Contractors who clean large ground-mounted solar plants in dry regions need a self-propelled robot that straddles one row of panels and cleans it in a single pass. There is no water on site, so it must clean dry. It must also catch the dust, which would otherwise settle on the next row.

The crew is two people without electrical training. They take the robot from row to row and plant to plant, so it must adapt to each row without being rebuilt. Access tracks are rough soil. At the end of a row there is only a narrow headland, and no crane to move the robot across. The panels must never bear the robot's weight or touch its hard parts.

It is a middle-priced working machine, built to order. A low purchase price matters less than being able to repair it in the field with ordinary tools.

| Need | Target or limit |
|---|---|
| Yearly volume | 60 |
| Panel table, measured up the slope | up to 3.8 m |
| Rows at 25° tilt | lower edge 0.3 to 1.4 m above ground |
| Rows at 41° tilt | lower edge 0.3 m above ground |
| Cleaning rate along a row | at least 12,000 m²/h |
| Gradient along the row | 10°, up and down |
| Step under one wheel | 100 mm |
| Headland for changing rows | 4 m |
| Overall size, over everything that sticks out | 6.8 m across the row, 3 m along it, 5.6 m high |
| Mass | at most 2,600 kg |
| Shift without outside power | 12 h |
| Dust held between emptyings | 10 kg |
| Voltage anywhere on board | below 60 V DC |
| Surroundings | dust, sun, occasional rain; parts in the sun reach 60 °C |
| Emergency stop | within reach on both sides of the row |

# The design

**What the rows and ground ask for**

A 3.8 m table at 12,000 m²/h needs 0.88 m/s, so I design for 1 m/s. I allow 2,300 kg, a mean of 5.64 kN a wheel. A 10° climb then takes 2,300 × 9.81 × sin 10° = 3.9 kN before rolling resistance.

Two rarer cases size the frame. If one side is blocked while the other pulls at rated torque, 2.9 kN acts across a 4.65 m track and racks the gantry with 13.6 kN m. If the tyres skid sideways on soil, a friction of 0.6 on one side's 11.3 kN puts about 7 kN m on that side's pivot, 1.03 m up.

**A gantry that slopes like the table**

A level portal would be simpler to weld, but its low-side leg would be 2.15 m taller for no use. I slope the truss at 28.5°, from an eave at 2.78 m to a level part at 4.93 m. Chords and posts are 100 × 50 × 4 tube in S235, and struts are 50 × 50 × 3.

The cross braces are 50 × 50 × 5 in S355, because they carry the racking. The lower chords are bolted to seats above and below each leg joint, so that the corners resist sideways skidding.

At 25° the head reaches in between the tall leg's front and rear frames. That leg's cross members therefore lie on its outer face.

**One head, two heights, a changing span**

The head is 4.8 m between its pins. From 41° to 25° its horizontal reach grows by about 0.7 m, so two fixed vertical rails would jam. A telescopic head would put a sliding joint in the brushes. Instead, the low end rides on a fixed rail and the high end on a rail that swings from the truss. Two hoists then set both height and tilt, and nothing else needs driving.

Screws with up to 1.5 m of travel would need long covers against dust. I use 5 mm rope that winds at a radius of 50 mm on its drums, each with a 750 W braked servo and a 100:1 worm gearbox. At about 48% efficiency that gives 2.39 × 100 × 0.48 / 0.05 = 2,300 N. The low hoist, which has more to carry, holds an estimated 1,670 N.

Switches stop both hoists at 24° of head tilt and 48.5° of rail lean. The tall leg would be met at about 22° and 51°.

Each pin sits in a rubber joint that gives when the gantry racks. The joint's steel shell is pressed 0.1 mm tight into aluminium lugs. Heating by 40 °C loosens a 70 mm fit by about 0.03 mm, so it still holds.

**Getting dust off and keeping it**

One roller would throw dust ahead of the robot. Two 280 mm nylon brushes turn against each other at 300 rpm and sweep into the space between them. Their tips run at 4.4 m/s. A 2 mm slot along the whole head draws 60 l/s, or 6.5 m/s through 4.62 m of slot.

The hollow aluminium spine is beam, duct and hopper in one. A dust box beside it holds the filter and carries the blower on its end.

Each roller core is an octagonal extrusion, 150 mm over flats with a 4 mm wall. It sags about 1.4 mm, which puts its whirling speed near 0.564/√0.0014 = 15 Hz, or 900 rpm. The lowest hard parts are the brush retainers, 50 mm inside the bristle tips.

An in-line gearmotor would add 320 mm to each roller at the crowded high end. The motors lie above the rollers instead and drive them by toothed belts.

**Four wheels that all drive and steer**

Turning the gantry round needs more than its width of 6.1 m, and the headland is 4 m. So every wheel steers ±90°: the robot drives off the end of the row, then moves sideways to the next.

Two driven wheels would need 590 N m each for the climb alone. Four need 3,920 × 0.3 / 4 = 294 N m each. A 1.5 kW servo with a 100:1 gearbox gives 440 rated and 1,100 peak, and its 10 N m brake holds 1,000 N m at the wheel.

Turning a standing tyre on concrete takes about 0.8 × 5,640 × 0.057 = 260 N m on a 150 mm square contact patch. The steering gives 560, which leaves room for loose soil.

Each wheel hangs on an L-shaped carrier of 20 mm S355 with two ribs across its corner, under a sealed slewing ring. The wheel's load and a sideways skid together bend that corner with about 5,640 × 0.21 + 0.6 × 5,640 × 0.78 = 3.8 kN m.

**Keeping four tyres down and the gantry upright**

A rigid frame would lift a wheel at a 100 mm step. Each pair of wheels is a bogie on a 40 mm pin, and the step tilts it by 100/2,000, or 2.9°. Rubber buffers end the travel at about 5° from the gantry, so a single step stays clear of them.

Two pivots alone would let the gantry fall over. Four coil-over dampers of 105 N/mm, 720 mm from the pivots, hold it with 4 × 105,000 × 0.72² = 218 kN m/rad.

The chassis beam is 150 × 100 in S355 with an 8 mm wall, which keeps the box square when the tyres skid.

**Power below 60 V**

A 51.2 V, 300 Ah battery holds 15.4 kWh, a mean of 1,280 W over 12 h. That covers light duty on a firm track. Full speed on loose soil takes an estimated 3.5 kW, which empties it in 4.4 h. I add a 5.5 kW diesel generator and a 40 l tank on the tall leg, with the battery on the short one.

Going downhill, a full battery can't take the braking energy. A chopper in each cabinet, set to 57.5 V, sends it to a 1.5 kW resistor on the roof.

Wheel and steering cables pass through the slewing ring's bore, with loops that take the twist. The head's two cables hang in a chain of 50 links. Cabinet doors close on foam gaskets, and a filtered fan cools each cabinet.

**Making sixty a year**

Sawn tube and laser-cut plate, welded and painted, need no tooling beyond jigs. Seats for the slewing rings are milled after welding, because weld distortion would spoil the gear centres.

The spine, rails, roller cores and intake walls are 6063 extrusions. Each profile runs to about 275 m a year or more, enough to justify a die. The 240 pinions are hobbed and case hardened. The 120 belt guards are sintered from PA12 powder, which saves a mould.

Gearmotors, slewing rings, wheels, dampers, bearings, brushes and electronics are bought, apart from one small board for the lamps and cameras.

**Putting it up and keeping it going**

Wheel units go under each chassis, then the base and the leg. The legs are propped while the truss is lowered on and bolted. The generator follows, since it would tip a lone leg. Then come the rails with their hoists, the head, the cabinets and the cables.

- Rollers come out through open slots in the high end plate.
- A rope is changed through a gate in the hoist's bearing plate.
- The pinion's cover comes off sideways with the wheel in place.
- The battery slides out on two skids.

**Check against the brief**

- Table of 3.8 m: met. At 25° and 1.4 m it ends about 0.35 m short of the tall leg's inner posts.
- Rows at 25° and 41°: met. At 25° and 1.4 m the rail leans about 47°, close to its switch. The truss rules out steep rows that are also high.
- Rate: met on even ground, 3.8 × 3,600 = 13,700 m²/h; missed on ground with steps, where a limit of 0.15 m/s leaves 3.8 × 0.15 × 3,600 = 2,050.
- Gradient: uphill, met on torque, 294 of 440 N m; rolling resistance on loose soil is to be tested. Downhill, to be tested: the two resistors take 3 kW continuously, against an estimated 2.4 kW.
- Step: to be tested. Lifting a wheel over the edge takes 5,640 × 0.224 = 1,260 N m about that edge; at rated torque the wheel itself and the push of the other three give 440 + 3 × 440 × 0.2/0.3 = 1,320.
- Panels clear of hard parts: missed at a step at full speed, to be tested at 0.15 m/s. A wheel dropping 100 mm lowers its leg by 50 mm, all that the brush retainers have, and the bristles are already pressed in. On ground with steps the crew therefore sets a limit of 0.15 m/s on the remote control. As a wheel rolls off the edge, its leg then sinks at up to 150 × 224/200 / 2 = 84 mm/s, and the hoists lift at 100. How closely they follow the head's distance sensors, and whether a higher limit would do, has to be tested. The trial must include a row at 25° and 1.4 m: a low leg that sinks 50 mm tips the gantry by 50/4,650, or 0.6°, which brings the head to 24.4° from it, and the switch at 24° would stop the hoists.
- Headland: met, 2.6 m used.
- Size: met, 6.12 × 2.6 × 5.05 m.
- Mass: met, 2,300 kg.
- Shift of 12 h: to be tested. At full speed it depends on the generator; the battery alone misses it.
- Dust, 10 kg: missed. The spine's low end holds about 4 l, roughly 5 kg, so it is emptied during the shift. Freshly settled dust can weigh as little as 1 kg/l, so a closed bin there must bring the room to 10 l; where it clears the rail has to be worked out.
- Catching the dust: to be tested. How much escapes the slot, and whether the catch slides down the spine at 25°, has to be measured.
- Voltage: met, 57.5 V at most. There the two 1 ohm resistors take 2 × 57.5² = 6,600 W, against an estimated 5,300 in a downhill stop.
- Surroundings: sealing and cooling to be tested.
- Emergency stop: met, with a button on each cabinet, one at the generator and one on the remote control.
- Field repair: to be tried by a crew of two. Screws and bolts take ordinary keys and spanners, but the 120 kg battery needs a stacker. What lifting gear the crew carries has to be settled.
- Purchase price: not costed; this has to be done before release.

At rated torque, the thinnest structural margin is in the welds at the lower chords' ends: an estimated 160 MPa in a sideways skid on soil. On concrete, at the friction of 0.8 taken for steering, they would reach 160 × 0.8/0.6 = 213 against a yield of 235, so they must be strain-gauged on the first machine. The chassis beam gets an estimated 204 MPa on soil and could reach 204 × 0.8/0.6 = 272 on concrete. In S235 it would yield there and could let a leg give way, so it is S355, like the cross braces. It should be gauged too.

The cross braces get an estimated 210 MPa when one side is blocked at rated torque. At the wheels' peak they would reach 210 × 1,100/440 = 525, beyond their yield of 355. Before release, either the drives need a lower torque limit or the braces a heavier section.

To the buyer: the larger dust room isn't in the model that follows yet. It holds up the release, and so do the cross braces' overload at peak torque, the missing costing, the trial over steps and the cleaning rate that is missed there. If the trial doesn't allow 0.88 m/s, the hoists must become faster.

design.py (build123d, millimetres) builds the pieces and their assembly, and ends with product, the parts list, where each made piece names the folder of its shop programs. Its other words: bodies: what moves as one, the first standing still; joins: how the copies of a body hold; joints: a tree, each at 0 in the pose drawn; stops: copies that meet at the end of a range; loops: pins that close a linkage; couples: gears, screws, belts and cables; rolls: how it runs on the floor; springs: their two ends; cables: drawn only; order: each copy with the way it comes from, and how far; show: about six seconds of the product at work; along: threaded on before the wire is fixed; yearly: how many are made in a year; spec: the ratings, loads, sizes and flows of such a product; drives: what moves each axis; tools: tool points with their payload. Part 1 of 6:

FILE: design.py
"""Straddling solar panel cleaning robot: x across the row from the short leg's outer face, y along the row, z up."""

import math
from collections import defaultdict
from functools import cache, partial
from typing import NamedTuple

from build123d import *


X, Y, Z = Vector(1, 0, 0), Vector(0, 1, 0), Vector(0, 0, 1)
STEEL, STRONG_STEEL, SHEET_STEEL, SHAFT_STEEL, GEAR_STEEL = "mild steel S235", "structural steel S355", "steel DC01", "steel C45", "case-hardening steel 16MnCr5"
ALLOY, SHEET_ALLOY, EXTRUDED_ALLOY = "aluminium 6061-T6", "aluminium 5052-H32", "aluminium 6063-T6"
ORANGE, BLACK, WHITE, GREY, BLUE = "#f4600e paint", "#19191b paint", "#f0efea paint", "#9a9c9e paint", "#14234d paint"
ZINC, ANODISED = "zinc steel", "anodised aluminium"
COARSE = {3: 0.5, 4: 0.7, 5: 0.8, 6: 1, 8: 1.25, 10: 1.5, 12: 1.75, 16: 2, 24: 3}
CLEAR = {3: 3.2, 4: 4.5, 5: 5.5, 6: 6.6, 8: 9, 10: 11, 12: 13}
LEAD_IN, LEAD_HOLE = 0.5, 10
EDGE_BREAK, DECK_CHAMFER = 0.3, 0.5  # on the cut edges that a hand meets


def polar(radius, degrees):
    return radius * math.cos(math.radians(degrees)), radius * math.sin(math.radians(degrees))


def ring(radius, count, first=0):
    return [polar(radius, first + k * 360 / count) for k in range(count)]


def corners(x, y):
    return [(-x, -y), (x, -y), (x, y), (-x, y)]


def xz(x, z, y=0):
    return Vector(x, y, z)


# Stock sections: width, depth, wall, corner radius. Walls
MAIN, BRACE = (100, 50, 4, 8), (50, 50, 3, 6)
CROSS_BRACE = (50, 50, 5, 10)  # 210 MPa when one side is blocked and the other pulls with its rated torque
BRACE_PAD = (120, 70, 8)  # under each end of a cross brace: the joint bears 4 kN m and gets 1.8
BASE_BEAM, CHASSIS_BEAM = (200, 100, 6, 12), (150, 100, 8, 12)
DUST_BOX, ARM = (100, 100, 3, 4), (50, 30, 3, 6)
BEARER = (100, 50, 6)
HALF, HALF_DEPTH = MAIN[0] / 2, MAIN[1] / 2

# Truss
SPAN, FRAME_Y = 4900, 430
EAVE_Z, RIDGE_Z, SLOPE, CHORD_GAP = 2780, 4930, 28.5, 370
STUB_Z, LEVEL_Z = 2500, 4490
STRUTS_AT, SPLICE_AT, HANGER_BEAM_AT = (270, 2205, 3715), 2330, 4370  # along the top chord from the eave
LEVEL_STRUT_X, LEVEL_BEAM_X, HOIST_BEAM_X = 4260, 4450, 170
DIAGONAL_Y = 320
LAMPS_AT, CAMERAS_AT = (900, 3420), (1270, 3180)
LAMP_SCREWS, CAMERA_SCREWS, BOSS = 180, 40, (20, 12)
CAMERA_HOOD = (100, 110, 95, 3)  # wide, high, deep, sheet
FLANGE, FLANGE_BOLTS = (100, 130, 12), corners(30, 47)
FLANGE_T = FLANGE[2]
CAP_SEAT, CAP_BOLTS = (130, 60), corners(45, 38)  # a lower chord's end is bolted to a seat above and a seat below the leg's joint
CHORD_START = MAIN[0] + 2 * FLANGE_T
STRUT_PLATE, STRUT_PAD_T, STRUT_BOLTS = (106, 50, 8), 10, [(-41, 0), (41, 0)]
STRUT_END = STRUT_PLATE[2] + STRUT_PAD_T
MAST_D, TALL_MAST, SHORT_MAST_AT, SHORT_MAST = 30, 70, 220, 190
BOX_PLATE_T, BOX_PLATE_Y, JUNCTION_BOX, JUNCTION_SCREWS = 6, 420, (190, 90, 70), 210
LARGE_PLUGS, SMALL_PLUGS, PLUG_D, PLUG_H = [(-21, -68), (21, -68)], [(x, y) for x in (-22, 22) for y in (-10, 20, 50, 80)], (32, 16), 12
CORNER_PLATE, LEG_PLATE_Z = (250, 115), (3990, 4350)

ALONG = xz(*polar(1, SLOPE))
ACROSS = xz(*polar(1, SLOPE + 90))
EAVE = xz(HALF, EAVE_Z + HALF * (ALONG.Z - 1) / ALONG.X)
PEAK = EAVE + ALONG * ((RIDGE_Z - HALF - EAVE.Z) / ALONG.Z)
CORNER = xz(SPAN - HALF, RIDGE_Z - HALF)


def top_line(distance):
    return EAVE + ALONG * distance


def lower_line(distance):
    return top_line(distance) - ACROSS * CHORD_GAP


LOW_KNEE, HIGH_KNEE = (lower_line((z - lower_line(0).Z) / ALONG.Z) for z in (STUB_Z, LEVEL_Z))

# Legs and bases, with x inward from the leg's outer face. The tall leg's foot
TRACK_X, WHEELBASE = 125, 2000
FOOT_Y, KINK_Z, OUTER_FOOT_Z, INNER_FOOT_X = 575, 2160, 1350, 195
FOOT_FLANGE_T, FOOT_TAIL = 16, 55  # the tail takes the inner bolts out from under the leaning post
FOOT_BOLTS = [(x, y + FOOT_TAIL * (y > 0)) for x, y in FLANGE_BOLTS]
LASHING_PAD, LASHING_AT, LASHING_RISE = (60, 90, 16), 125, 15  # its hole's place up the splayed post, and above the pad's middle
LASHING_THREAD, LASHING_SLEEVE, LASHING_HOLE = 24, (40, 55), 40  # for an eye bolt DIN 580 M24, whose shank is 36 long
SHORT_INNER_X, TALL_INNER_X = 265, 530
SHORT_CROSS_Z, RUNGS_Z, TALL_CROSS_Z, TALL_CROSS_X, MIDDLE_POST_Y = 2330, (3820, 3080), (3820, 2250), -HALF_DEPTH, 150
BASE_Z, BASE_LENGTH, CAP_T, SHOE = 1135, 1280, 6, (250, 140, 20)
BASE_TOP, BASE_BOTTOM = BASE_Z + BASE_BEAM[1] / 2, BASE_Z - BASE_BEAM[1] / 2
SHOE_TOP = BASE_TOP + SHOE[2]
GUIDE_BAR, GUIDE_BAR_Z, GUIDE_GAP = (20, 40, 270), 900, 2
BEARER_Y, BEARER_END, CABINET_BOLTS_X = 215, 215, (-80, -360)
CABINET_BACK = {"low": 222, "high": 40}

CHASSIS_Z, PIVOT_Z, ROCK = 925, 1030, 5
CHASSIS_TOP = CHASSIS_Z + CHASSIS_BEAM[1] / 2
LUG_T, LUG_R, LUG_X, CHEEK_X = 20, 45, 53, 78  # plates' middles from the track
PIVOT_PIN, PIVOT_BUSH = (40, 198, 16, 5), (40, 50, 20, 60, 4.5)  # pin: diameter, length, head, slot depth; bush: bore, outside, length, flange, its thickness
HINGE_PIN, HINGE_BUSH = (25, 152, 15, 4), (25, 32, 12, 40, 3)
PIN_PLAY, BUSH_GRIP = 0.08, 0.06
KEEPER, KEEPER_SCREWS, KEEPER_PLAY = (56, 30, 6), 34, 0.1
BUFFER_Y, BUFFER_H, BUFFER_PAD = 535, 50, (50, 12)
DAMPER_X, DAMPER_Y, DAMPER_Z, DAMPER_LUG_T, DAMPER_EYE = 75, 720, (1005, 1400), 15, 16
DAMPER_PIN, DAMPER_BUSH, DAMPER_GRIP = (12, 30), 18, 0.04  # shoulder: diameter, length; the bush's outside and interference
COIL, COIL_SEAT_R = (60, 12, 9, 46, 266), 38  # mean diameter, wire, turns, and its ends above the lower eye
CABLE_HOLE_Y, CABLE_PITCH, CABLE_HOLE, CABLE_GAP = 305, 32, 25, 14
SIDE_RADAR_Y, SIDE_LEAD_X = 500, 45  # under the chassis beam, and its lead's hole from the track
STEP_D, STEP_WALL, STEP_BEND, STEP_Y, STEP_X, STEP_Z = 28, 4, 60, 760, -210, (905, 690)

# Wheel unit, from the floor under the steering axis with x inboard. Gearing
TYRE_D, TYRE_W, TYRE_LUGS, RIM_D = 600, 150, 22, 305
AXLE_Z = TYRE_D / 2
WHEEL_BOLTS, WHEEL_PILOT = ring(139.7 / 2, 5, 90), 100  # five holes on 139.7
CARRIER_Z, CARRIER_T, CARRIER_X, CARRIER_OUT, CARRIER_Y, CARRIER_NOSE = 780, 20, 200, 180, 200, 150
CARRIER_RIB = (220, 280, 10, 20)  # along the top, down the side, thick, toe
CARRIER_TOP = CARRIER_Z + CARRIER_T
CARRIER_EYE = (205, -180)  # for handling the wheel unit
CLIPS_X, CLIP_Y, CLIP_REACH, CLIP_T = (0, -70), -54, 14, 1  # they hold the steering cable under the carrier's top
CLIP_SCREWS = [(x, CLIP_Y - CLIP_REACH) for x in CLIPS_X]
SIDE_PLATE_FOOT = ((110, 180), (CARRIER_Y, 330))
HUB_BOLTS, HUB_SPIGOT = ring(68, 6), 80
MUDGUARD_T, MUDGUARD_Z, MUDGUARD_LEG_X, MUDGUARD_SCREWS_Z = 2, (440, 612), 100, (750, 650, 540)
MODULE, RING_TEETH, PINION_TEETH, BACKLASH, PINION_W, PINION_BORE, PINION_HUB, GEAR_LIFT = 4, 70, 20, 0.2, 36, 32, (56, 18), 8
ROOT_ROUNDING = [(0.55, 0), (0.25, 0.075), (0.04, 0.25), (0, 0.37)]  # left by the hob's tip: up and aside, in modules
PINION_ANGLE = -8 * 360 / RING_TEETH
PINION_AT = polar(MODULE * (RING_TEETH + PINION_TEETH) / 2, PINION_ANGLE)
INNER_RING_H, RING_H, FLAG_R, FLAG_GAP = 47, 72, 92, 2
RING_SPIGOTS, RING_SEAT, RING_PLAY = (210, 268), 2, 0.1  # each ring is centred in a seat that is milled after welding
STEERING_SWITCHES = [polar(FLAG_R, 90 + side * 100) for side in (-1, 1)]  # the flag reaches them 5 degrees beyond full lock
INNER_BOLTS, OUTER_BOLTS = ring(FLAG_R, 8, 22.5), ring(123, 8, 22.5)
GUARD_R, GUARD_H, GUARD_T, GUARD_LID, GUARD_SCREWS, GUARD_POST = (160, 60), 58, 2, (3, 274), ring(152, 3, 30), (12, 2.5)
GUARD_LAP, GUARD_FIXING, GREASE_PORT = (25, 58), 42, (100, 25)  # along a flank from the ring; the port's place and diameter
DRUM_R, DRUM_BACK, DRUM_WALL, DRUM_FLOOR, DRUM_H, DRUM_END, DRUM_LID, CABLE_WAY = 160, 200, 4, 20, 114, 12, 3, 80
DRUM_Z = CARRIER_TOP + RING_H - 2 * RING_SEAT
DRUM_DRAINS = [(-125, 115), (125, 115)]
DRUM_POSTS, POST_D = [(-100, -100), (100, -100), (130, 170), (-130, 170)], 16
GUSSET_X, GUSSET_T, GUSSET_TOE, GUSSET_H = 72, 10, (-40, 15), 90  # in line with the chassis beam's webs
HUB_Y, HUB_SCREWS, RADAR_Y, RADAR_SCREWS, RADAR_LEAD_Y = 165, 90, -130, 70, -60
RADAR_FEET = [(side * RADAR_SCREWS / 2, 0) for side in (-1, 1)]
CHASSIS_LENGTH = WHEELBASE - 2 * (DRUM_BACK + DRUM_END)
PLANETARY_D, PLANETARY_PILOT, PLANETARY_SCREWS = 90, 68, ring(40, 4, 45)  # size 90 round flange: 68 pilot, M6 on 80, 22 shaft
STEERING_FLANGE, STEERING_PILOT, STEERING_SCREWS = (115, 12), 110, ring(65, 4, 45)  # size 115 square flange: 110 pilot, 9 holes on 130, 32 shaft
STEERING_BOX, ROLLER_BOX, SUN_REACH, WHEEL_MOTOR_AT = 150, 100, 35, (152.5, 100)
MOTORS = {"Wheel": (90, 250, 19), "Steering": (60, 160, 14), "Hoist": (80, 200, 19), "Roller": (86, 170, 14)}  # frame, length, shaft

# Head, from the low pin with x up the slope and z away from the glass
LOW_PIN, TILT, TILTS, PIN_SPAN = xz(375, 370), 40.5, (25, 41), 4800
TILT_LIMIT, TILT_SWITCH, SWITCH_PROUD, SWITCH_RANGE, STRIKER = 24, (-34, -165), 12, 4, 20  # the head would meet the tall leg at 22 degrees
PIN_Z = {"low": 0, "high": -130}  # the high pin lies low, so that its rail swings clear of the tall leg's cross beam
HEAD_END, END_PLATE_T, PLUG_T, END_BOLTS = 80, 10, 20, corners(34, 57)
HEAD_LUG, JOINT_SHELL, JOINT_CORE = (46, 40), (70, 64, 72), 40  # lug: eye's radius, half its foot; shell: outside, bore, length
JOINT_GRIP = 0.1  # the steel shell stays tight in its aluminium lugs when they are hot
HOODS, HOOD_PITCH, HOOD_GAP, HOOD_T, HOOD_BEND = 5, 924, 4, 2, 4
HOOD_TOP, HOOD_FLAT, HOOD_SIDE, HOOD_SKIRT = 75, 105, 170, -52
SLOTS, SLOT_PITCH, SLOT = 13, 68, (52, 15)
HOOD_SCREWS = corners(400, 38)
FLAP, FLAP_LAP, FLAP_NOTCH = (40, 2), 20, (40, 120)  # high, thick; the notch passes a sensor's bracket
HEAD_INSIDE = HEAD_END + END_PLATE_T
SPINE_START = HEAD_INSIDE + PLUG_T
SPINE_LENGTH = PIN_SPAN - 2 * SPINE_START
SPINE_W, SPINE_H, SPINE_WALL, SPINE_ROOF, SPINE_LIP = 100, 150, 5, 6, (29, 34)
SPINE_TOP = HOOD_TOP - HOOD_T
NOZZLE, NOZZLE_Z, NOZZLES_X, NOZZLE_HOLE = (24, 2), (-135, -32), (480, 540, *range(600, 4601, 200)), 24.2
INTAKE_GAP, INTAKE_T, INTAKE_FLANGE, INTAKE_PLAY = 2, 2.5, (44.5, 3), 0.5
PLENUM, THROAT_Z, FUNNEL = (17, -143), (-164, -180), 45  # half its width, and where it narrows; the slot's top and bottom; degrees
LIP, LIP_HEAD, LIP_HOLDER, LIP_PLAY = (38, 3), (22, 25.5, 5.4), (20, 28, 9), 0.15  # from and to along the funnel, and thick
INTAKE_SCREWS_X, INTAKE_SCREWS_Y = range(200, 4601, 400), 37
INTAKE_LOCATED_X, INTAKE_WIDE_HOLE = INTAKE_SCREWS_X[5:7], 8  # the middle holes locate a wall; the others take up 3 mm of pitch error
INTAKE_SCREW_L, INTAKE_WASHER = 10, (15, 1)  # captive washer ISO 10673, large series: outside, thick
OUTLETS_X, OUTLET_D = range(900, 1181, 40), 25
CLEAN_OUT_Z, CLEAN_OUT_THREAD = -52, 36
ROLLER_Y, ROLLER_Z, BRUSH_D, BRUSH_ROWS = 170, -215, 280, 16
LOBE_R, END_SKIRT, SKIRT_STRIP, SKIRT_Z = 75, (120, -262, 4), (330, 16, 3), -281  # skirt: radius round the rollers, upper edge, thick
SKIRT_SCREWS = [(y, SKIRT_Z) for y in range(-150, 151, 75)]
BEARING_W, BEARING_BOLTS, BEARING_HOLE, BEARING_FLANGE, BEARING_LOCK, JOURNAL_D = 36, 99, 16, 14, 31.5, 25  # flange bearing UCFL205
JOURNAL_SEAT, WASHER_T = JOURNAL_D - 0.01, 2.5
ROLLER_CORE, BRUSH_SLEEVE, RETAINER = (150, 4), (900, 152), (180, 4)  # octagon over flats and wall: it sags 1.4 mm and whirls at 900 rpm; sleeve's length and bore
BRUSH_PLAY = 0.6  # across the sleeve's ribs: the core's flats hold +-0.3 and the ribs +-0.2
ROLLER_HUB, HUB_COLLAR, ROLLER_PLUG_T, PLUG_PROUD, ROLLER_SCREWS, ROLLER_PILOT = (80, 10), (34, 8), 20, 6, corners(20, 20), (20, 10)
COLLAR_GAP, ROLLER_SLOT = 2, 30  # room for the length tolerance of spine and core; the way out for a roller
BRUSH_START = HEAD_INSIDE + BEARING_W + COLLAR_GAP + HUB_COLLAR[1] + ROLLER_HUB[1] + RETAINER[1]
PULLEY_TEETH, PULLEY_D, PULLEY_FLANGE, PULLEY_W, PULLEY_BORE, PULLEY_GAP, BELT_CENTRES, ROLLER_MOTOR_Y = 28, 69.7, 76, 28, 22, 8, 208, 102  # 8M belt, 640 long
BELT_TAKE_UP, TAKE_UP_SLOT, MOTOR_SPACER_T, JACK_BLOCK, JACK_AT, JACK_HEIGHT = 3, 7.5, 6, (16, 24, 28), 58, 16
ROLLER_MOTOR_Z = ROLLER_Z + math.sqrt(BELT_CENTRES**2 - (ROLLER_Y - ROLLER_MOTOR_Y) ** 2)
BELT_GUARD, BELT_GUARD_EARS = (53, 44, 44, 2.5), [(100, -58), (100, 58)]  # radii at motor and roller, height, wall
DUST_X, DUST_Z, DUST_PLATE_T, DUST_DOOR_T, DUST_SCREWS, FILTER_NECK = (690, 1230), -24, 10, 3, corners(40, 40), (56, 50)
FILTER, DOOR_HOLE, DOOR_RING, DOOR_GROOVE = (78, 520, 24.5), 80, (85, 2.5), (3, 2)  # filter: across, long, grip; O-ring: bore, cord; groove: wide, deep
FILTER_KEY = (8, 33)  # on the spigot: wide, reach
FILTER_GASKET = (8, 5.5)  # thick: free, fitted
HEAD_DRIVER_X, HEAD_DRIVER_SCREWS = 2150, 220
HEAD_CONVERTER_AT, HEAD_CONVERTER_SCREWS = (2440, -35), 100
CLEATS, CLEAT_Z = [(x, -1) for x in (400, 850, 1300)] + [(x, side) for x in (1780, 2600, 3100, 3600, 4100) for side in (-1, 1)], 16
SENSORS_X, SENSOR_BRACKET, SENSOR_Y, SENSOR_Z = (1570, 3260), (44, 6), 350, -124
BRACKET_SCREWS, BRACKET_Z = [(-12, -22), (12, -22)], -63
TRAY_X, TRAY, TRAY_SCREWS_X, HOOD_CABLE_HOLE = (1680, 3050), (60, 40, 2), (1700, 1756, 3000), (1480, 78, 22)
HORN_X, HORN, HORN_LEAD = 4570, (110, 50), (4440, 70)  # across, deep
CHAIN, CHAIN_LINKS, CHAIN_BAR, CHAIN_ARM = (50, 40, 56), 50, (12, 4), 350  # wide, high, pitch
CHAIN_LEAVES, CHAIN_FALLS, CHAIN_SAG, CHAIN_BENDS = 24, 12.5, 1140, (2500, 140)  # its hanging curve
SPAN_LINKS = 27  # those that hang between its loop and the arm
LINK_FOLDS, LINK_SAGS = 30, 1.5  # degrees from straight to a link's stops: into the loop, and backward

# Rails and hoists, from the rail's hinge with x toward the drum
LOW_HINGE, HIGH_HINGE = xz(265, 2500), xz(3900, 4500)
RAIL_OUTLINE = [(-35, 40), (12, 40), (12, 29), (15, 29), (25, 39), (35, 29)]  # one half
RAIL_VOID = [(-30, 35), (6, 35), (6, 23), (25, 23)]
RAIL_FACE, RAIL_SIDE, RAIL_TOP, RAIL_END = 35, 40, -45, {"low": -2345, "high": -2410}
RAIL_BOLT_X, RAIL_BOLTS_Z, STAY_BOLTS_Z, STAY_T, STAY_SLOT, RAIL_SLEEVE = -12, (-110, -240), (1130, 960), 10, 25, (18, 2.5)
STAY_INNER = RAIL_SIDE + WASHER_T  # shim washers fill the gap on each side
LIFT, OVERRUN = {"low": (-20, 1320), "high": (-1180, 350)}, 20  # from buffer to buffer; the switches trip an overrun sooner
LEAN_LIMITS, LEAN_SWITCH_R, LEAN_SLOT = (5, 48.5), 150, (33.5, 12.5)  # the swinging rail's slider would meet the tall leg at 51 degrees
VANE, VANE_FOOT, VANE_GAP = (15, 4), [(30, 30), (30, -14), (70, -32)], 2  # half its band's width, thick
SLACK_Z, SLACK_SCREWS = -280, [(0, -26), (0, 26)]
HINGE_T, HINGE_R, EYE_R = 12, 30, 34
HINGE_INNER = RAIL_SIDE + HINGE_T
HINGE_OUTER = HINGE_INNER + HINGE_BUSH[4] + 0.5
WINCH, WINCH_PLATE_R, WORM_OFFSET = (135, -145), 75, 63
WORM_SPIGOT, WORM_SCREWS, WORM_W, WORM_HUB = 80, ring(47.5, 4, 45), 103, 112  # size 63 worm gearbox: 80 spigot, M8 on 95, hollow shaft 25 x 112
HUB_PROUD = (WORM_HUB - WORM_W) / 2
ROPE_D, ROPE_R, ROPE_DRUM, DRUM_BORE = 5, 50, (130, 60, 5), 30  # flange, width, flange thickness
ROPE_ANCHOR, ROPE_WAY, ROPE_WAY_R, ROPE_BALL, BALL_SCREW = 19, 6, 30, 12.5, (12, -45)  # the rope's end: its place across the drum, its channel, its ball
ROPE_GATE = 30  # the bearing plate's opening for a rope change
ROPE_GUARD, ROPE_GUARDS, GUARD_PLATE_R = (12, 72), ring(72.5, 3, 30), 90  # 1.5 mm off the drum's flanges
DRUM_SHAFT, SHAFT_THREAD = (WORM_HUB - 1, 84, 54), 19  # lengths in gearbox, drum and bearing
SLIDER_X, SLIDER, SLIDER_Z, SLIDER_ROLLERS, STUD_HOLE, STUD_THROW = 38, (160, 12), (-135, 200), [(side * 59.1, z) for side in (-1, 1) for z in (-110, 170)], 12.2, 1
SHELF, EYE_Y, PIN_OFFSET, SLIDER_LUG_FOOT = (58, 60), -12, 110, 42  # the eye stands aside, which keeps the rope within 1.5 degrees of square to its drum
SLIDER_RISE = {"low": 0, "high": 100}  # of a slider's middle over its pin
STOP_BLOCK, STOP_SCREWS, END_BUFFER = (25, 40, 35), [(-11, 20), (11, 20)], (20, 20, 11)  # buffer: across, long, off the rail

SLOPE_X, SLOPE_Z = xz(*polar(1, TILT)), xz(*polar(1, TILT + 90))
HIGH_PIN = LOW_PIN + SLOPE_X * PIN_SPAN + SLOPE_Z * PIN_Z["high"]
PIN_DROP = {"low": LOW_HINGE.Z - LOW_PIN.Z, "high": math.sqrt((HIGH_PIN - HIGH_HINGE).length ** 2 - PIN_OFFSET**2)}
SLIDER_DROP = {side: PIN_DROP[side] - SLIDER_RISE[side] for side in PIN_DROP}
RAIL_LEAN = math.degrees(math.atan2(HIGH_PIN.X - HIGH_HINGE.X, HIGH_HINGE.Z - HIGH_PIN.Z) + math.atan2(PIN_OFFSET, PIN_DROP["high"]))

# Cabinet, from the middle of its back wall's lower edge with x inboard. Inside
CABINET, CABINET_T, CABINET_BEND, CABINET_RETURN, FLOOR_T, COVER_LAP = (432, 786, 922), 2, 3, 30, 3, 20
GASKET_T, COVER_GAP = 5, 3.5  # the locks squeeze the foam by 30%
DOOR_PIVOT, DOOR_HINGES_Z, DOOR_LUG_T, DOOR_PIN_HOLE, DOOR_SWING, DOOR_STOP_X = (-417, 407), (60, 690), 6, 8.2, 120, 24
LOCKS, LOCK_NECK, LOCK_BODY, LOCK_CAM = [(-335, 200), (-335, 720)], 22, 18, (43, 19, 4)  # cam: reach, wide, thick
LINTELS_Z = (FLOOR_T + CABINET_RETURN / 2, FLOOR_T + CABINET[2] - CABINET_RETURN / 2)
LINTEL_GAP = 0.3  # room at each end between the shell's returns, covered by the gasket
VENT_AT, VENT_HOLE, VENT_SCREWS = (-290, 835), 125, corners(68, 68)  # filter fan 148
PANEL_HOLES, PANEL_NECKS = [(-330, 380), (-330, 270), (-330, 150)], (22, 40, 40)  # stop button, isolator, inlet
ROOF_HOLE, ROOF_GLAND = (-200, -160), (-310, -60)
RESISTOR, RESISTOR_Y, RESISTOR_SCREWS, RESISTOR_CABLE = (170, 330, 120), 190, corners(70, 177), 14
FLOOR_GROMMET_X, BACK_GROMMET, GROMMET_HOLE = -300, (300, 865), 80
FLOOR_CABLES = {-1: (18, 20), 0: (7, -8), 1: (9, -25)}  # wheel, sensor hub, steering: diameter, place in the grommet
RISING_CABLES = {"feeder": (22, -16, 6), "control": (16, 4, -18), "hoist": (14, 18, 12)}  # diameter, place in the grommet
HEAD_CABLE, HEAD_CABLES_Y = 14, (-10, 10)
PANEL_T, PANEL, PANEL_SCREWS = 6, (710, 115, 790), [(y, z) for y in (-160, 160) for z in (135, 775)]
PANEL_FACE = -CABINET_T - BOSS[1] - PANEL_T
BATTERY, BATTERY_X, BATTERY_GROOVE = (391.2, 400, 810), -225, 6
SKID, SKID_Y, SKID_LENGTH = (40, 40, 3, 6), 175, 415  # they stand 10 above the sill
BATTERY_POST, BATTERY_EAR, BATTERY_SCREWS = (30, 12, 110), (24, 5), [(y, z) for y in (-220, 220) for z in (93, 835)]
DEVICES = {  # wide, high, deep, and the places on the mounting panel
    "Wheel drive": ((55, 170, 130), [(-330, 230), (330, 230)]),
    "Steering drive": ((45, 150, 110), [(-270, 230), (270, 230)]),
    "Hoist drive": ((45, 150, 110), [(-330, 450)]),
    "Brake chopper": ((60, 120, 90), [(-265, 450)]),
    "Distribution block": ((150, 200, 60), [(-280, 670)]),
    "Contactor": ((60, 110, 80), [(325, 470)]),
    "Main fuse": ((45, 130, 50), [(260, 470)]),
    "Charge diode": ((45, 110, 50), [(260, 670)]),
    "Head fuses": ((60, 110, 60), [(325, 670)]),
    "Controller": ((220, 110, 80), [(0, 690)]),
    "Converter": ((90, 150, 60), [(-130, 470)]),
    "Safety relay": ((25, 110, 115), [(0, 470)]),
    "Radio": ((110, 100, 40), [(130, 470)]),
}
FITTED = {"low": list(DEVICES)[:9], "high": [name for name in DEVICES if name != "Head fuses"]}
BUS_ROWS, BUS_COLUMNS, BUS_PITCH = 4, 6, 24  # the distribution block's terminals
BOARD, BOARD_HOLES, BOARD_Z, SPACER = (120, 80, 1.6), corners(55, 35), 230, 10
BOARD_PLUGS = [(-38, 22), (-38, -22), (38, -22), (38, 22)]  # supply, PLC, safety relay, lamps and cameras

# Generator tray on the tall leg's chassis
TRAY_ARM_Y, TRAY_ARM_Z, TRAY_REACH, DECK, DECK_CORNER, DECK_X = 200, 450, -981, (930, 680, 4), 20, -520
GENERATOR, GENERATOR_X, GENERATOR_FEET, FOOT_T, MOUNT_H = (700, 500, 580), -630, corners(330, 150), 6, 30
TANK, TANK_X, TANK_FEET = (200, 600, 350), -165, corners(60, 318)
DECK_RADARS, STATION_AT, STATION = [(-950, side * 285) for side in (-1, 1)], (-860, 300), (70, 80, 80)
STATION_SCREWS = [(0, side * (STATION[1] / 2 + 10)) for side in (-1, 1)]


# ---------------------------------------------------------------- modelling helpers

PIECES, SHAPES = {}, {}
BASE = (Align.CENTER, Align.CENTER, Align.MIN)


def made(name, material, finish, **more):
    """Lists the function's shape as a piece that the shop makes."""
    def listed(make):
        PIECES[name] = {"folder": name.lower().replace(" ", "_"), "material": material, "finish": finish, **more}
        SHAPES[name] = cache(make)
        return SHAPES[name]
    return listed


def bought(name, sold_as, finish, grams, **more):
    """Lists the function's shape as a bought part."""
    def listed(make):
        PIECES[name] = {"bought": sold_as, "finish": finish, "grams": grams, **more}
        SHAPES[name] = cache(make)
        return SHAPES[name]
    return listed


def at(*origin, up=Z, right=None):
    """The place whose z points along up and whose x points along right."""
    right = right if right is not None else Y if abs(up.X) > 0.9 else X
    up = up.normalized()
    return Location(Plane(Vector(*origin), x_dir=right - up * right.dot(up), z_dir=up))


def outline(*circles):
    """The face inside a band laid anticlockwise round circles (x, y, r); a point is a corner, a negative r a hollow."""
    circles = [(*c, 0)[:3] for c in circles]
    normals = [math.atan2(b[1] - a[1], b[0] - a[0]) - math.acos((a[2] - b[2]) / math.dist(a[:2], b[:2])) for a, b in zip(circles, circles[1:] + circles[:1])]
    on = lambda c, angle: (c[0] + c[2] * math.cos(angle), c[1] + c[2] * math.sin(angle))
    edges = []
    for k, c in enumerate(circles):
        before, after = normals[k - 1], normals[k]
        if c[2]:
            turn = (after - before) % math.tau - (math.tau if c[2] < 0 else 0)
            edges.append(Edge.make_three_point_arc(on(c, before), on(c, before + turn / 2), on(c, after)))
        edges.append(Edge.make_line(on(c, after), on(circles[(k + 1) % len(circles)], after)))
    return Face(Wire(edges))


def bent(points, thickness, *radii):
    """The section of a sheet whose middle runs through the points, with these inside radii at its bends."""
    points = [Vector(*p) for p in points]
    ways = [(b - a).normalized() for a, b in zip(points, points[1:])]
    ends = lambda side: [(p.X, p.Y) for p in (points[k] + Z.cross(ways[k]) * side * thickness / 2 for k in (0, -1))]
    right, left = [], []
    for k, (a, b) in enumerate(zip(ways, ways[1:])):
        radius = radii[k % len(radii)]
        centre = points[k + 1] + (b - a).normalized() * ((radius + thickness / 2) / math.cos(math.radians(a.get_angle(b) / 2)))
        pair = (radius + thickness, -radius) if a.cross(b).Z > 0 else (-radius, radius + thickness)
        right.append((centre.X, centre.Y, pair[0]))
        left.append((centre.X, centre.Y, pair[1]))
    return outline(ends(-1)[0], *right, ends(-1)[1], ends(1)[1], *left[::-1], ends(1)[0])


def rounded(points, radii):
    """Stations (point, direction) along a path whose corners are rounded: its ends, and both ends of each arc."""
    ways = [(b - a).normalized() for a, b in zip(points, points[1:])]
    stations = [(points[0], ways[0])]
    for corner, a, b, radius in zip(points[1:], ways, ways[1:], radii):
        back = radius * math.tan(math.radians(a.get_angle(b) / 2))
        stations += [(corner - a * back, a), (corner + b * back, b)]
    return stations + [(points[-1], ways[-1])]


def both_sides(half):
    """A closed outline from its half on the +y side."""
    return [(x, -y) for x, y in half] + half[::-1]


def hole(diameter, mouth, way, depth):
    with Locations(at(*mouth, up=way)):
        Cylinder(diameter / 2, depth, align=BASE, mode=Mode.SUBTRACT)


def blind_thread(size, mouth, way, depth):
    """A tapped hole with its drilled run-out and the drill's point."""
    core, bottom = (size - COARSE[size]) / 2, depth + 3 * COARSE[size]
    add(at(*mouth, up=way) * turned([(0, 0), (size / 2, 0), (size / 2, depth), (core, depth), (core, bottom), (0, bottom + 0.6 * core)]), mode=Mode.SUBTRACT)


def thread(size, mouth, way, depth, male=False, pitch=None):
    return {"male": male, "d": size, "pitch": pitch or COARSE[size], "from": list(mouth), "to": list(Vector(*mouth) + way * depth)}


def tap(threads):
    """Cuts the tapped holes of a bought unit."""
    for t in threads:
        run = Vector(*t["to"]) - Vector(*t["from"])
        hole(t["d"], t["from"], run, run.length)


def turned(profile):
    """A body of revolution about z from (radius, z) points."""
    with BuildPart() as part:
        with BuildSketch(Plane.XZ):
            Polygon(*profile, align=None)
        revolve(axis=Axis.Z)
    return part.part


def disc(diameter, start, end, mode=Mode.ADD, centre=(0, 0)):
    with Locations((*centre, start)):
        Cylinder(diameter / 2, end - start, align=BASE, mode=mode)


def block(low, high, mode=Mode.ADD):
    with Locations(low):
        Box(*(b - a for a, b in zip(low, high)), align=Align.MIN, mode=mode)


def plate(shape, thickness, *holes, seats=(), broken=0):
    """A flat piece on z = 0. Holes and seats are (diameter, centres); a seat has a lead-in at both ends. broken is its edge break."""
    with BuildPart() as part:
        with BuildSketch():
            add(shape)
            for diameter, centres in holes:
                with Locations(*centres):
                    Circle(diameter / 2, mode=Mode.SUBTRACT)
        extrude(amount=thickness)
        if broken:
            break_edges(part, thickness, broken)
        for diameter, centres in seats:
            r = diameter / 2
            for centre in centres:
                add(Pos(*centre) * turned([(0, 0), (r + LEAD_IN, 0), (r, LEAD_IN), (r, thickness - LEAD_IN), (r + LEAD_IN, thickness), (0, thickness)]), mode=Mode.SUBTRACT)
    return part.part


def break_edges(part, thickness, size=EDGE_BREAK):
    """Chamfers both sides of a sheet's outline and slots; its round holes are covered."""
    across = lambda edge: abs(edge.length - thickness) < 0.001
    cut_faces = [face for face in part.faces() if any(map(across, face.edges()))]
    chamfer([edge for face in cut_faces for edge in face.edges() if not across(edge) and not edge.is_closed], size)


def panel(width, height, radius=3, centre=(0, 0)):
    return outline(*[(centre[0] + x, centre[1] + y, radius) for x, y in corners(width / 2 - radius, height / 2 - radius)])


def slot(a, b, width):
    return outline((*a, width / 2), (*b, width / 2))


def octagon(flats):
    return ring(flats / 2 / math.cos(math.pi / 8), 8, 22.5)


def keyway(shaft, key, middle):
    """A seat on the +x side of a shaft for the key (width, height, length) to DIN 6885."""
    with BuildSketch(Plane.YZ.offset(shaft / 2 - KEY_DEPTH[key[0]])) as seat:
        with Locations((0, middle)):
            SlotOverall(key[2], key[0], rotation=90)
    extrude(seat.sketch, amount=key[1], mode=Mode.SUBTRACT)


def hub_keyway(bore, key, start, end):
    block((0, -key[0] / 2, start), (keyway_top(bore, key), key[0] / 2, end), Mode.SUBTRACT)


def keyway_top(bore, key):
    return bore / 2 - KEY_DEPTH[key[0]] + key[1] + 0.3


def spur(teeth):
    """Involute teeth at 20 degrees, the first on +x."""
    pitch, pressure = MODULE * teeth / 2, math.radians(20)
    base, tip, root = pitch * math.cos(pressure), pitch + MODULE, pitch - 1.25 * MODULE
    involute = lambda angle: math.tan(angle) - angle
    half = lambda r: math.degrees((math.pi * MODULE / 2 - BACKLASH) / (2 * pitch) + involute(pressure) - involute(math.acos(min(base / r, 1))))
    rounding = [(root + up * MODULE, math.degrees(aside * MODULE / root)) for up, aside in ROOT_ROUNDING]
    foot, blend = rounding[0][0], rounding[-1][1]
    start, step, edges = max(base, foot), 360 / teeth, []
    flank = [start + (tip - start) * f for f in (0, 0.15, 0.4, 0.7, 1)]
    for k in range(teeth):
        for side in (-1, 1):
            edges.append(Edge.make_spline([Vector(*polar(r, k * step + side * half(r))) for r in flank]))
            on = lambda r, more=0: Vector(*polar(r, k * step + side * (half(start) + more)))
            if start > foot:
                edges.append(Edge.make_line(on(foot), on(start)))
            edges.append(Edge.make_spline([on(*point) for point in rounding]))
        edges.append(Edge.make_three_point_arc(*(polar(tip, k * step + side * half(tip)) for side in (-1, 0, 1))))
        edges.append(Edge.make_three_point_arc(*(polar(root, k * step + a) for a in (half(start) + blend, step / 2, step - half(start) - blend))))
    return Face(Wire.combine(edges)[0])


class Member(NamedTuple):
    """A sawn tube from a to b. Its width lies along across, and its ends lie square to start and end."""

    section: tuple
    a: Vector
    b: Vector
    across: Vector
    start: Vector = None
    end: Vector = None

    @property
    def length(self):
        return (self.b - self.a).length

    @property
    def place(self):
        return at(*self.a, up=(self.b - self.a).cross(self.across), right=(self.b - self.a).normalized())

    @property
    def mirrored(self):
        """Its place in the opposite frame; a tube with parallel ends only needs turning round, or over if it leans along x."""
        middle = (self.a + self.b) / 2
        return Pos(middle.X, -middle.Y, middle.Z) * (Rot(0, 0, 180) if self.a.X == self.b.X else Rot(0, 180, 0)) * Pos(-middle) * self.place

    @property
    def cuts(self):
        """Mitre and bevel of each end."""
        own = Plane(self.place)
        return [(0, 0) if n is None else tuple(math.degrees(math.atan(-n.dot(side) / n.dot(own.x_dir))) for side in (own.y_dir, own.z_dir)) for n in (self.start, self.end)]


def tube(member):
    width, depth, wall, radius = member.section
    with BuildPart() as part:
        with BuildSketch(Plane.YZ.offset(-width)):
            RectangleRounded(width, depth, radius)
            RectangleRounded(width - 2 * wall, depth - 2 * wall, radius - wall, mode=Mode.SUBTRACT)
        extrude(amount=member.length + 2 * width)
        for x, cut, keep in zip((0, member.length), member.cuts, (Keep.TOP, Keep.BOTTOM)):
            split(bisect_by=Plane((x, 0, 0), z_dir=(1, *(-math.tan(math.radians(angle)) for angle in cut))), keep=keep)
    return part.part


def cross_tube(section, centre, across, reach=FRAME_Y - HALF_DEPTH):
    """A tube from the front frame to the rear one."""
    return Member(section, centre - Y * reach, centre + Y * reach, across)


def diagonal(first, second):
    return Member(BRACE, top_line(first) - Y * DIAGONAL_Y, top_line(second) + Y * DIAGONAL_Y, Y, ALONG, ALONG)


KEY_DEPTH, KEYWAY_R = {6: 3.5, 8: 4, 10: 5}, 0.5
SMALL_KEY, PINION_KEY, LARGE_KEY, END_WASHER = (6, 6, 20), (10, 8, 50), (8, 7, 40), (40, 6)

# ---------------------------------------------------------------- standard parts

CAP_HEAD = {3: 5.5, 4: 7, 5: 8.5, 6: 10, 8: 13, 10: 16, 12: 18}
BUTTON_HEAD = {4: (7.6, 2.2), 5: (9.5, 2.75), 6: (10.5, 3.3), 8: (14, 4.4)}
HEXAGON = {6: (10, 4), 8: (13, 5.3), 12: (18, 7.5)}
LOCK_NUT = {4: (7, 3.2, 5), 5: (8, 4.7, 6.2), 8: (13, 6.8, 9.2), 10: (16, 8.4, 11.4), 12: (18, 10.8, 14.4)}
SOCKET = {3: 2.5, 4: 3, 5: 4, 6: 5, 8: 6, 10: 8, 12: 10}


def hexagon(flats, start, end, mode=Mode.ADD):
    with BuildSketch(Plane.XY.offset(start)) as shape:
        RegularPolygon(flats / 2, 6, major_radius=False)
    extrude(shape.sketch, amount=end - start, mode=mode)


@cache
def make_screw(standard, size, length):
    with BuildPart() as screw:
        tip = min(0.6, 0.12 * size)
        add(turned([(0, -length), (size / 2 - tip, -length), (size / 2, tip - length), (size / 2, 0), (0, 0)]))
        if standard == "ISO4017":
            hexagon(HEXAGON[size][0], 0, HEXAGON[size][1])
        elif standard == "ISO4762":
            disc(CAP_HEAD[size], 0, size)
            hexagon(SOCKET[size], 0.45 * size, size, Mode.SUBTRACT)
        elif standard == "ISO7380":
            across, high = BUTTON_HEAD[size]
            add(turned([(0, 0), (across / 2, 0), (across / 2, 0.15 * high), (0.42 * across, 0.55 * high), (0.22 * across + 0.2, high), (0, high)]))
            hexagon(0.6 * size, 0.4 * high, high, Mode.SUBTRACT)
        else:
            hexagon(size / 2, -0.39 * length, 0, Mode.SUBTRACT)
    return screw.part


def screw_piece(name, standard, size, length):
    PIECES[name] = {"bought": f"{standard} M{size}x{length}", "finish": ZINC}
    SHAPES[name] = lambda: make_screw(standard, size, length)


@cache
def make_lock_nut(size):
    flats, body, high = LOCK_NUT[size]
    with BuildPart() as nut:
        hexagon(flats, 0, body)
        add(turned([(0, body), (0.47 * flats, body), (0.4 * flats, high), (0, high)]))
        disc(size, 0, high, Mode.SUBTRACT)
    return nut.part


# Screws in tapped holes, set screws included, go in with medium-strength thread locker
for size, lengths in {6: (30,), 8: (16, 35), 12: (25, 30, 45, 120, 130)}.items():
    for length in lengths:
        screw_piece(f"Bolt M{size}x{length}", "ISO4017", size, length)
for size, lengths in {3: (6,), 4: (25,), 5: (8, 10, 12, 16), 6: (10, 12, 16), 8: (16, 20, 25, 30, 35), 10: (12, 16, 25, 35), 12: (40,)}.items():
    for length in lengths:
        screw_piece(f"Screw M{size}x{length}", "ISO4762", size, length)
for size, length in ((4, 16), (6, 12), (6, 16), (6, 70), (8, 16), (8, 20)):
    screw_piece(f"Button screw M{size}x{length}", "ISO7380", size, length)
for size, length in ((5, 12), (6, 6), (8, 25)):
    screw_piece(f"Set screw M{size}x{length}", "ISO4026", size, length)
for size in LOCK_NUT:
    PIECES[f"Lock nut M{size}"] = {"bought": f"ISO10511 M{size}", "finish": ZINC}
    SHAPES[f"Lock nut M{size}"] = partial(make_lock_nut, size)


def washer(bore, outside, thickness):
    return plate(Face(Wire.make_circle(outside / 2)), thickness, (bore, [(0, 0)]))


SMALL_WASHER_T = 1.6


@bought("Washer M6", "ISO7089 M6", ZINC, 1)
def make_washer_m6():
    return washer(6.4, 12, SMALL_WASHER_T)


@bought("Washer M8", "ISO7089 M8", ZINC, 2)
def make_washer_m8():
    return washer(8.4, 16, SMALL_WASHER_T)


@bought("Washer M12", "ISO7089 M12", ZINC, 6)
def make_washer():
    return washer(CLEAR[12], 24, WASHER_T)


@bought("Wide washer", "large washer ISO 7093, 6.4 x 18 x 1.6", ZINC, 3, material="steel")
def make_wide_washer():
    return washer(6.4, 18, SMALL_WASHER_T)


def nut(size, flats, high):
    with BuildPart() as part:
        hexagon(flats, 0, high)
        disc(size, 0, high, Mode.SUBTRACT)
    return part.part


def boss(diameter, length, size):
    """A slice of round bar, tapped through, that gives a thin wall a full thread."""
    return plate(Face(Wire.make_circle(diameter / 2)), length, (size, [(0, 0)]))


@made("End washer", STRONG_STEEL, ZINC)
def make_end_washer():
    return plate(Face(Wire.make_circle(END_WASHER[0] / 2)), END_WASHER[1], (CLEAR[8], [(0, 0)]))


def key(width, height, length):
    with BuildPart() as part:
        with BuildSketch(Plane.YZ):
            SlotOverall(length, width, rotation=90)
        extrude(amount=height)
    return part.part


@bought("Small key", "parallel key DIN 6885 A 6 x 6 x 20", "steel", 5, material="steel")
def make_small_key():
    return key(*SMALL_KEY)


@bought("Pinion key", "parallel key DIN 6885 A 10 x 8 x 50", "steel", 30, material="steel")
def make_pinion_key():
    return key(*PINION_KEY)


@bought("Large key", "parallel key DIN 6885 A 8 x 7 x 40", "steel", 17, material="steel")
def make_large_key():
    return key(*LARGE_KEY)


def bush(bore, outside, length, flange, thickness):
    """The flange stands on z = 0, and the body points down."""
    r = (outside + BUSH_GRIP) / 2
    return turned([(bore / 2 + 0.5, -length), (r - 0.5, -length), (r, 0.5 - length), (r, 0), (flange / 2, 0), (flange / 2, thickness), (bore / 2 + 0.5, thickness), (bore / 2, thickness - 0.5), (bore / 2, 0.5 - length)])


@bought("Pivot bush", "flanged graphite bronze bush 40 x 50 x 24.5", "bronze", 185, material="phosphor bronze")
def make_pivot_bush():
    return bush(*PIVOT_BUSH)


@bought("Hinge bush", "flanged graphite bronze bush 25 x 32 x 15", "bronze", 50, material="phosphor bronze")
def make_hinge_bush():
    return bush(*HINGE_BUSH)


FLANGE_BEARING = "sealed self-aligning flange bearing UCFL205"
LOCK_ANGLES = (90, 210)
LOCK_THREADS = [thread(6, (*polar(17, angle), BEARING_LOCK), -Vector(*polar(1, angle)), 5) for angle in LOCK_ANGLES]
BEARING_RACE = [(17, 2), (17, 9), (21, 12), (21, 20), (17, 23), (17, BEARING_W)]


@bought("Bearing housing", FLANGE_BEARING, "#27408b paint", 480, material="cast iron")
def make_bearing_housing():
    ear = BEARING_BOLTS / 2
    with BuildPart() as part:
        add(plate(outline((-ear, 0, 15.5), (0, 0, 34), (ear, 0, 15.5), (0, 0, 34)), BEARING_FLANGE, (BEARING_HOLE, [(-ear, 0), (ear, 0)])))
        disc(66, 0, 27)
        add(turned([(0, 0), (17.05, 0), *[(r + 0.05, z) for r, z in BEARING_RACE], (0, BEARING_W)]), mode=Mode.SUBTRACT)
    return part.part


@bought("Bearing ring", FLANGE_BEARING, "steel", 160, material="bearing steel 100Cr6", threads=LOCK_THREADS)
def make_bearing_ring():
    with BuildPart() as part:
        add(turned([(JOURNAL_D / 2, 2), *BEARING_RACE, (JOURNAL_D / 2, BEARING_W)]))
        tap(LOCK_THREADS)
    return part.part


# ---------------------------------------------------------------- truss and legs

SHORT_JOINT, TALL_JOINT = STUB_Z, LEVEL_Z
INNER_FOOT = Vector(INNER_FOOT_X, -FOOT_Y, SHOE_TOP + FOOT_FLANGE_T)
TOWER_TOP = OUTER_FOOT_Z - 2 * FOOT_FLANGE_T
SHORT_INNER_TOP = Vector(SHORT_INNER_X, -FRAME_Y, STUB_Z - HALF - 2 * FLANGE_T)
TALL_INNER_TOP = Vector(TALL_INNER_X, -FRAME_Y, LEVEL_Z - HALF - 2 * FLANGE_T)
OUTER_KINK = Vector(HALF, -FRAME_Y, KINK_Z)
TALL_LEAN = (TALL_INNER_X - INNER_FOOT_X) / (TALL_INNER_TOP.Z - INNER_FOOT.Z)


def tall_inner(z, side=0):
    """The tall inner post's middle at a height, or with side = -1 its face toward the outer post."""
    return Vector(INNER_FOOT_X + TALL_LEAN * (z - INNER_FOOT.Z) + side * HALF * math.hypot(1, TALL_LEAN), -FRAME_Y, z)


def rung(z):
    return Member(MAIN, Vector(MAIN[0], -FRAME_Y, z), tall_inner(z, -1), Z, None, Vector(1, 0, -TALL_LEAN))


CHAIN_WAY = xz(*polar(1, -CHAIN_LEAVES))
CHAIN_UP = xz(*polar(1, 90 - CHAIN_LEAVES))
ARM_ROOT = top_line(STRUTS_AT[0] + BRACE[0] / 2)
TRAY_HANGER_X = TRACK_X - CHASSIS_BEAM[0] / 2 - HALF

MEMBERS = {
    "Eave post": Member(MAIN, xz(HALF, SHORT_JOINT + FLANGE_T), EAVE, X, None, Z + ALONG),
    "Low top chord": Member(MAIN, EAVE, top_line(SPLICE_AT - FLANGE_T), ACROSS, Z + ALONG),
    "High top chord": Member(MAIN, top_line(SPLICE_AT + FLANGE_T), PEAK, ACROSS, None, X + ALONG),
    "Ridge chord": Member(MAIN, PEAK, CORNER, Z, X + ALONG, X - Z),
    "Corner post": Member(MAIN, xz(CORNER.X, TALL_JOINT + FLANGE_T), CORNER, X, None, X - Z),
    "Stub chord": Member(MAIN, xz(CHORD_START, STUB_Z), LOW_KNEE, Z, None, X + ALONG),
    "Lower chord": Member(MAIN, LOW_KNEE, HIGH_KNEE, ACROSS, X + ALONG, X + ALONG),
    "Level chord": Member(MAIN, HIGH_KNEE, xz(SPAN - CHORD_START, LEVEL_Z), Z, X + ALONG),
    "Strut": Member(BRACE, lower_line(0) + ACROSS * (HALF + STRUT_END), top_line(0) - ACROSS * (HALF + STRUT_END), ALONG),
    "Level strut": Member(BRACE, xz(LEVEL_STRUT_X, LEVEL_Z + HALF), xz(LEVEL_STRUT_X, RIDGE_Z - MAIN[0]), X),
    "Cross brace": cross_tube(CROSS_BRACE, Vector(), X, FRAME_Y - HALF_DEPTH - BRACE_PAD[2]),
    "Cross beam": cross_tube(MAIN, Vector(), X),
    "Chain arm": Member(ARM, ARM_ROOT, ARM_ROOT + CHAIN_WAY * CHAIN_ARM, Y, ALONG),
    "Low diagonal": diagonal(STRUTS_AT[0] + BRACE[0] / 2, STRUTS_AT[1] - BRACE[0] / 2),
    "High diagonal": diagonal(STRUTS_AT[1] + BRACE[0] / 2, HANGER_BEAM_AT - HALF),
    "Splayed post": Member(MAIN, Vector(HALF, -FOOT_Y, OUTER_FOOT_Z), OUTER_KINK, X, Z, Z),
    "Short outer post": Member(MAIN, OUTER_KINK, Vector(HALF, -FRAME_Y, SHORT_JOINT - FLANGE_T), X),
    "Short inner post": Member(MAIN, INNER_FOOT, SHORT_INNER_TOP, X, Z, Z),
    "Tall outer post": Member(MAIN, OUTER_KINK, Vector(HALF, -FRAME_Y, TALL_JOINT - FLANGE_T), X),
    "Tall inner post": Member(MAIN, tall_inner(KINK_Z), TALL_INNER_TOP, X, Z, Z),
    "Tall inner foot": Member(MAIN, INNER_FOOT, tall_inner(KINK_Z), X, Z, Z),
    "Upper rung": rung(RUNGS_Z[0]),
    "Lower rung": rung(RUNGS_Z[1]),
    "Leg beam": cross_tube(MAIN, xz(TALL_CROSS_X, TALL_CROSS_Z[0]), Z, FRAME_Y + HALF_DEPTH),
    "Leg brace": cross_tube(CROSS_BRACE, xz(TALL_CROSS_X, TALL_CROSS_Z[1]), Z, FRAME_Y + HALF_DEPTH),
    "Middle post": Member(MAIN, Vector(TALL_CROSS_X, -MIDDLE_POST_Y, TALL_CROSS_Z[1] + BRACE[0] / 2), Vector(TALL_CROSS_X, -MIDDLE_POST_Y, TALL_CROSS_Z[0] - HALF), Y),
    "Tower": Member(MAIN, xz(HALF, SHOE_TOP), xz(HALF, TOWER_TOP), X),
    "Base beam": Member(BASE_BEAM, Vector(TRACK_X, -BASE_LENGTH / 2, BASE_Z), Vector(TRACK_X, BASE_LENGTH / 2, BASE_Z), -X),
    "Chassis beam": Member(CHASSIS_BEAM, Vector(TRACK_X, -CHASSIS_LENGTH / 2, CHASSIS_Z), Vector(TRACK_X, CHASSIS_LENGTH / 2, CHASSIS_Z), -X),
    "Tray hanger": Member(MAIN, xz(TRAY_HANGER_X, TRAY_ARM_Z), xz(TRAY_HANGER_X, CHASSIS_TOP), X, X + Z),
    "Tray arm": Member(MAIN, xz(TRAY_REACH, TRAY_ARM_Z), xz(TRAY_HANGER_X, TRAY_ARM_Z), Z, None, X + Z),
    "Skid": Member(SKID, *(xz(CABINET_T - CABINET[0] + x, FLOOR_T + SKID[1] / 2) for x in (0, SKID_LENGTH)), Y),
    "Dust box": Member(DUST_BOX, *(Vector(x, (SPINE_W + DUST_BOX[0]) / 2, DUST_Z) for x in DUST_X), Y),
}


@made("Eave post", STEEL, ORANGE)
def make_eave_post():
    return tube(MEMBERS["Eave post"])


@made("Ridge chord", STEEL, ORANGE)
def make_ridge_chord():
    return tube(MEMBERS["Ridge chord"])


@made("Corner post", STEEL, ORANGE)
def make_corner_post():
    return tube(MEMBERS["Corner post"])


@made("Stub chord", STEEL, ORANGE)
def make_stub_chord():
    return tube(MEMBERS["Stub chord"])


@made("Lower chord", STEEL, ORANGE)
def make_lower_chord():
    return tube(MEMBERS["Lower chord"])


@made("Level chord", STEEL, ORANGE)
def make_level_chord():
    return tube(MEMBERS["Level chord"])


@made("Strut", STEEL, ORANGE)
def make_strut():
    return tube(MEMBERS["Strut"])


@made("Level strut", STRONG_STEEL, ORANGE)
def make_level_strut():
    """It ties the chords together over the tall leg's inner post, and is welded all round to both."""
    return tube(MEMBERS["Level strut"])


@made("Cross brace", STRONG_STEEL, ORANGE)
def make_cross_brace():
    return tube(MEMBERS["Cross brace"])


@made("Brace pad", STEEL, ORANGE)
def make_brace_pad():
    return plate(panel(*BRACE_PAD[:2], 8), BRACE_PAD[2])


@made("Cross beam", STEEL, ORANGE)
def make_cross_beam():
    return tube(MEMBERS["Cross beam"])


@made("Low diagonal", STEEL, ORANGE)
def make_low_diagonal():
    return tube(MEMBERS["Low diagonal"])


@made("High diagonal", STEEL, ORANGE)
def make_high_diagonal():
    return tube(MEMBERS["High diagonal"])


@made("Splayed post", STEEL, ORANGE)
def make_splayed_post():
    with BuildPart() as part:
        add(tube(MEMBERS["Splayed post"]))
        hole(LASHING_HOLE, (LASHING_AT, 0, HALF_DEPTH), -Z, MAIN[1])
    return part.part


@made("Short outer post", STEEL, ORANGE)
def make_short_outer_post():
    return tube(MEMBERS["Short outer post"])


@made("Short inner post", STEEL, ORANGE)
def make_short_inner_post():
    return tube(MEMBERS["Short inner post"])


@made("Tall outer post", STEEL, ORANGE)
def make_tall_outer_post():
    return tube(MEMBERS["Tall outer post"])


@made("Tall inner post", STEEL, ORANGE)
def make_tall_inner_post():
    return tube(MEMBERS["Tall inner post"])


@made("Tall inner foot", STEEL, ORANGE)
def make_tall_inner_foot():
    return tube(MEMBERS["Tall inner foot"])


@made("Upper rung", STEEL, ORANGE)
def make_upper_rung():
    return tube(MEMBERS["Upper rung"])


@made("Lower rung", STEEL, ORANGE)
def make_lower_rung():
    return tube(MEMBERS["Lower rung"])


@made("Leg beam", STEEL, ORANGE)
def make_leg_beam():
    """With the leg brace and the middle post it lies on the tall leg's outer face, which leaves the head and its rail room."""
    return tube(MEMBERS["Leg beam"])


@made("Leg brace", STRONG_STEEL, ORANGE)
def make_leg_brace():
    return tube(MEMBERS["Leg brace"])


def tube_cap(section):
    return plate(panel(*section[:2], section[3]), MAIN[2])


@made("Beam cap", STEEL, ORANGE)
def make_beam_cap():
    return tube_cap(MAIN)


@made("Brace cap", STEEL, ORANGE)
def make_brace_cap():
    return tube_cap(CROSS_BRACE)


@made("Middle post", STEEL, ORANGE)
def make_middle_post():
    return tube(MEMBERS["Middle post"])


@made("Tower", STEEL, ORANGE)
def make_tower():
    return tube(MEMBERS["Tower"])


@made("Low top chord", STEEL, ORANGE)
def make_low_top_chord():
    return tube(MEMBERS["Low top chord"])


@made("High top chord", STEEL, ORANGE)
def make_high_top_chord():
    return tube(MEMBERS["High top chord"])


@made("Truss boss", STEEL, ORANGE)
def make_truss_boss():
    return boss(*BOSS, 6)


@made("Flange", STEEL, ORANGE)
def make_flange():
    return plate(panel(*FLANGE[:2]), FLANGE_T, (CLEAR[12], FLANGE_BOLTS))


@made("Tapped flange", STEEL, ORANGE)
def make_tapped_flange():
    return plate(panel(*FLANGE[:2]), FLANGE_T, (12, FLANGE_BOLTS))


def tailed(width, length, x=0):
    """The outline of a plate under a post's foot; its tail points along y."""
    return panel(width, length + FOOT_TAIL, centre=(x, FOOT_TAIL / 2))


@made("Foot flange", STEEL, ORANGE)
def make_foot_flange():
    return plate(tailed(*FLANGE[:2]), FOOT_FLANGE_T, (CLEAR[12], FOOT_BOLTS))


@made("Tower flange", STEEL, ORANGE)
def make_tower_flange():
    return plate(tailed(*FLANGE[:2]), FOOT_FLANGE_T, (12, FOOT_BOLTS))


@made("Strut plate", STRONG_STEEL, ORANGE)
def make_strut_plate():
    return plate(panel(*STRUT_PLATE[:2]), STRUT_PLATE[2], (CLEAR[8], STRUT_BOLTS))


@made("Strut pad", STEEL, ORANGE)
def make_strut_pad():
    return plate(panel(*STRUT_PLATE[:2]), STRUT_PAD_T, (8, STRUT_BOLTS))


@made("Lashing pad", STEEL, ORANGE)
def make_lashing_pad():
    """Takes an M24 eye bolt or swivel ring for lifting, towing or lashing (rated 900 kg or more across its axis, it gets 620), or the prop that holds a leg up until the truss is on."""
    return plate(panel(*LASHING_PAD[:2], centre=(0, -LASHING_RISE)), LASHING_PAD[2], (LASHING_THREAD, [(0, 0)]))


@made("Lashing sleeve", STEEL, ORANGE)
def make_lashing_sleeve():
    """Welded into both walls of the post and tapped in line with the pad, it takes the rest of the eye bolt's shank."""
    return boss(*LASHING_SLEEVE, LASHING_THREAD)


@made("Chord cap", STRONG_STEEL, ORANGE)
def make_chord_cap():
    """When the tyres skid sideways it carries 31 kN and 2.9 kN m: 160 MPa in the weld round the chord, and 27 kN on a bolt."""
    return plate(panel(CAP_SEAT[0], 2 * CAP_SEAT[1]), FLANGE_T, (12, CAP_BOLTS))


@made("Cap seat", STRONG_STEEL, ORANGE)
def make_cap_seat():
    """It is welded to both webs of a post and along the edge of its flange."""
    return plate(panel(*CAP_SEAT, centre=(0, CAP_SEAT[1] / 2)), FLANGE_T, (CLEAR[12], CAP_BOLTS[2:]))
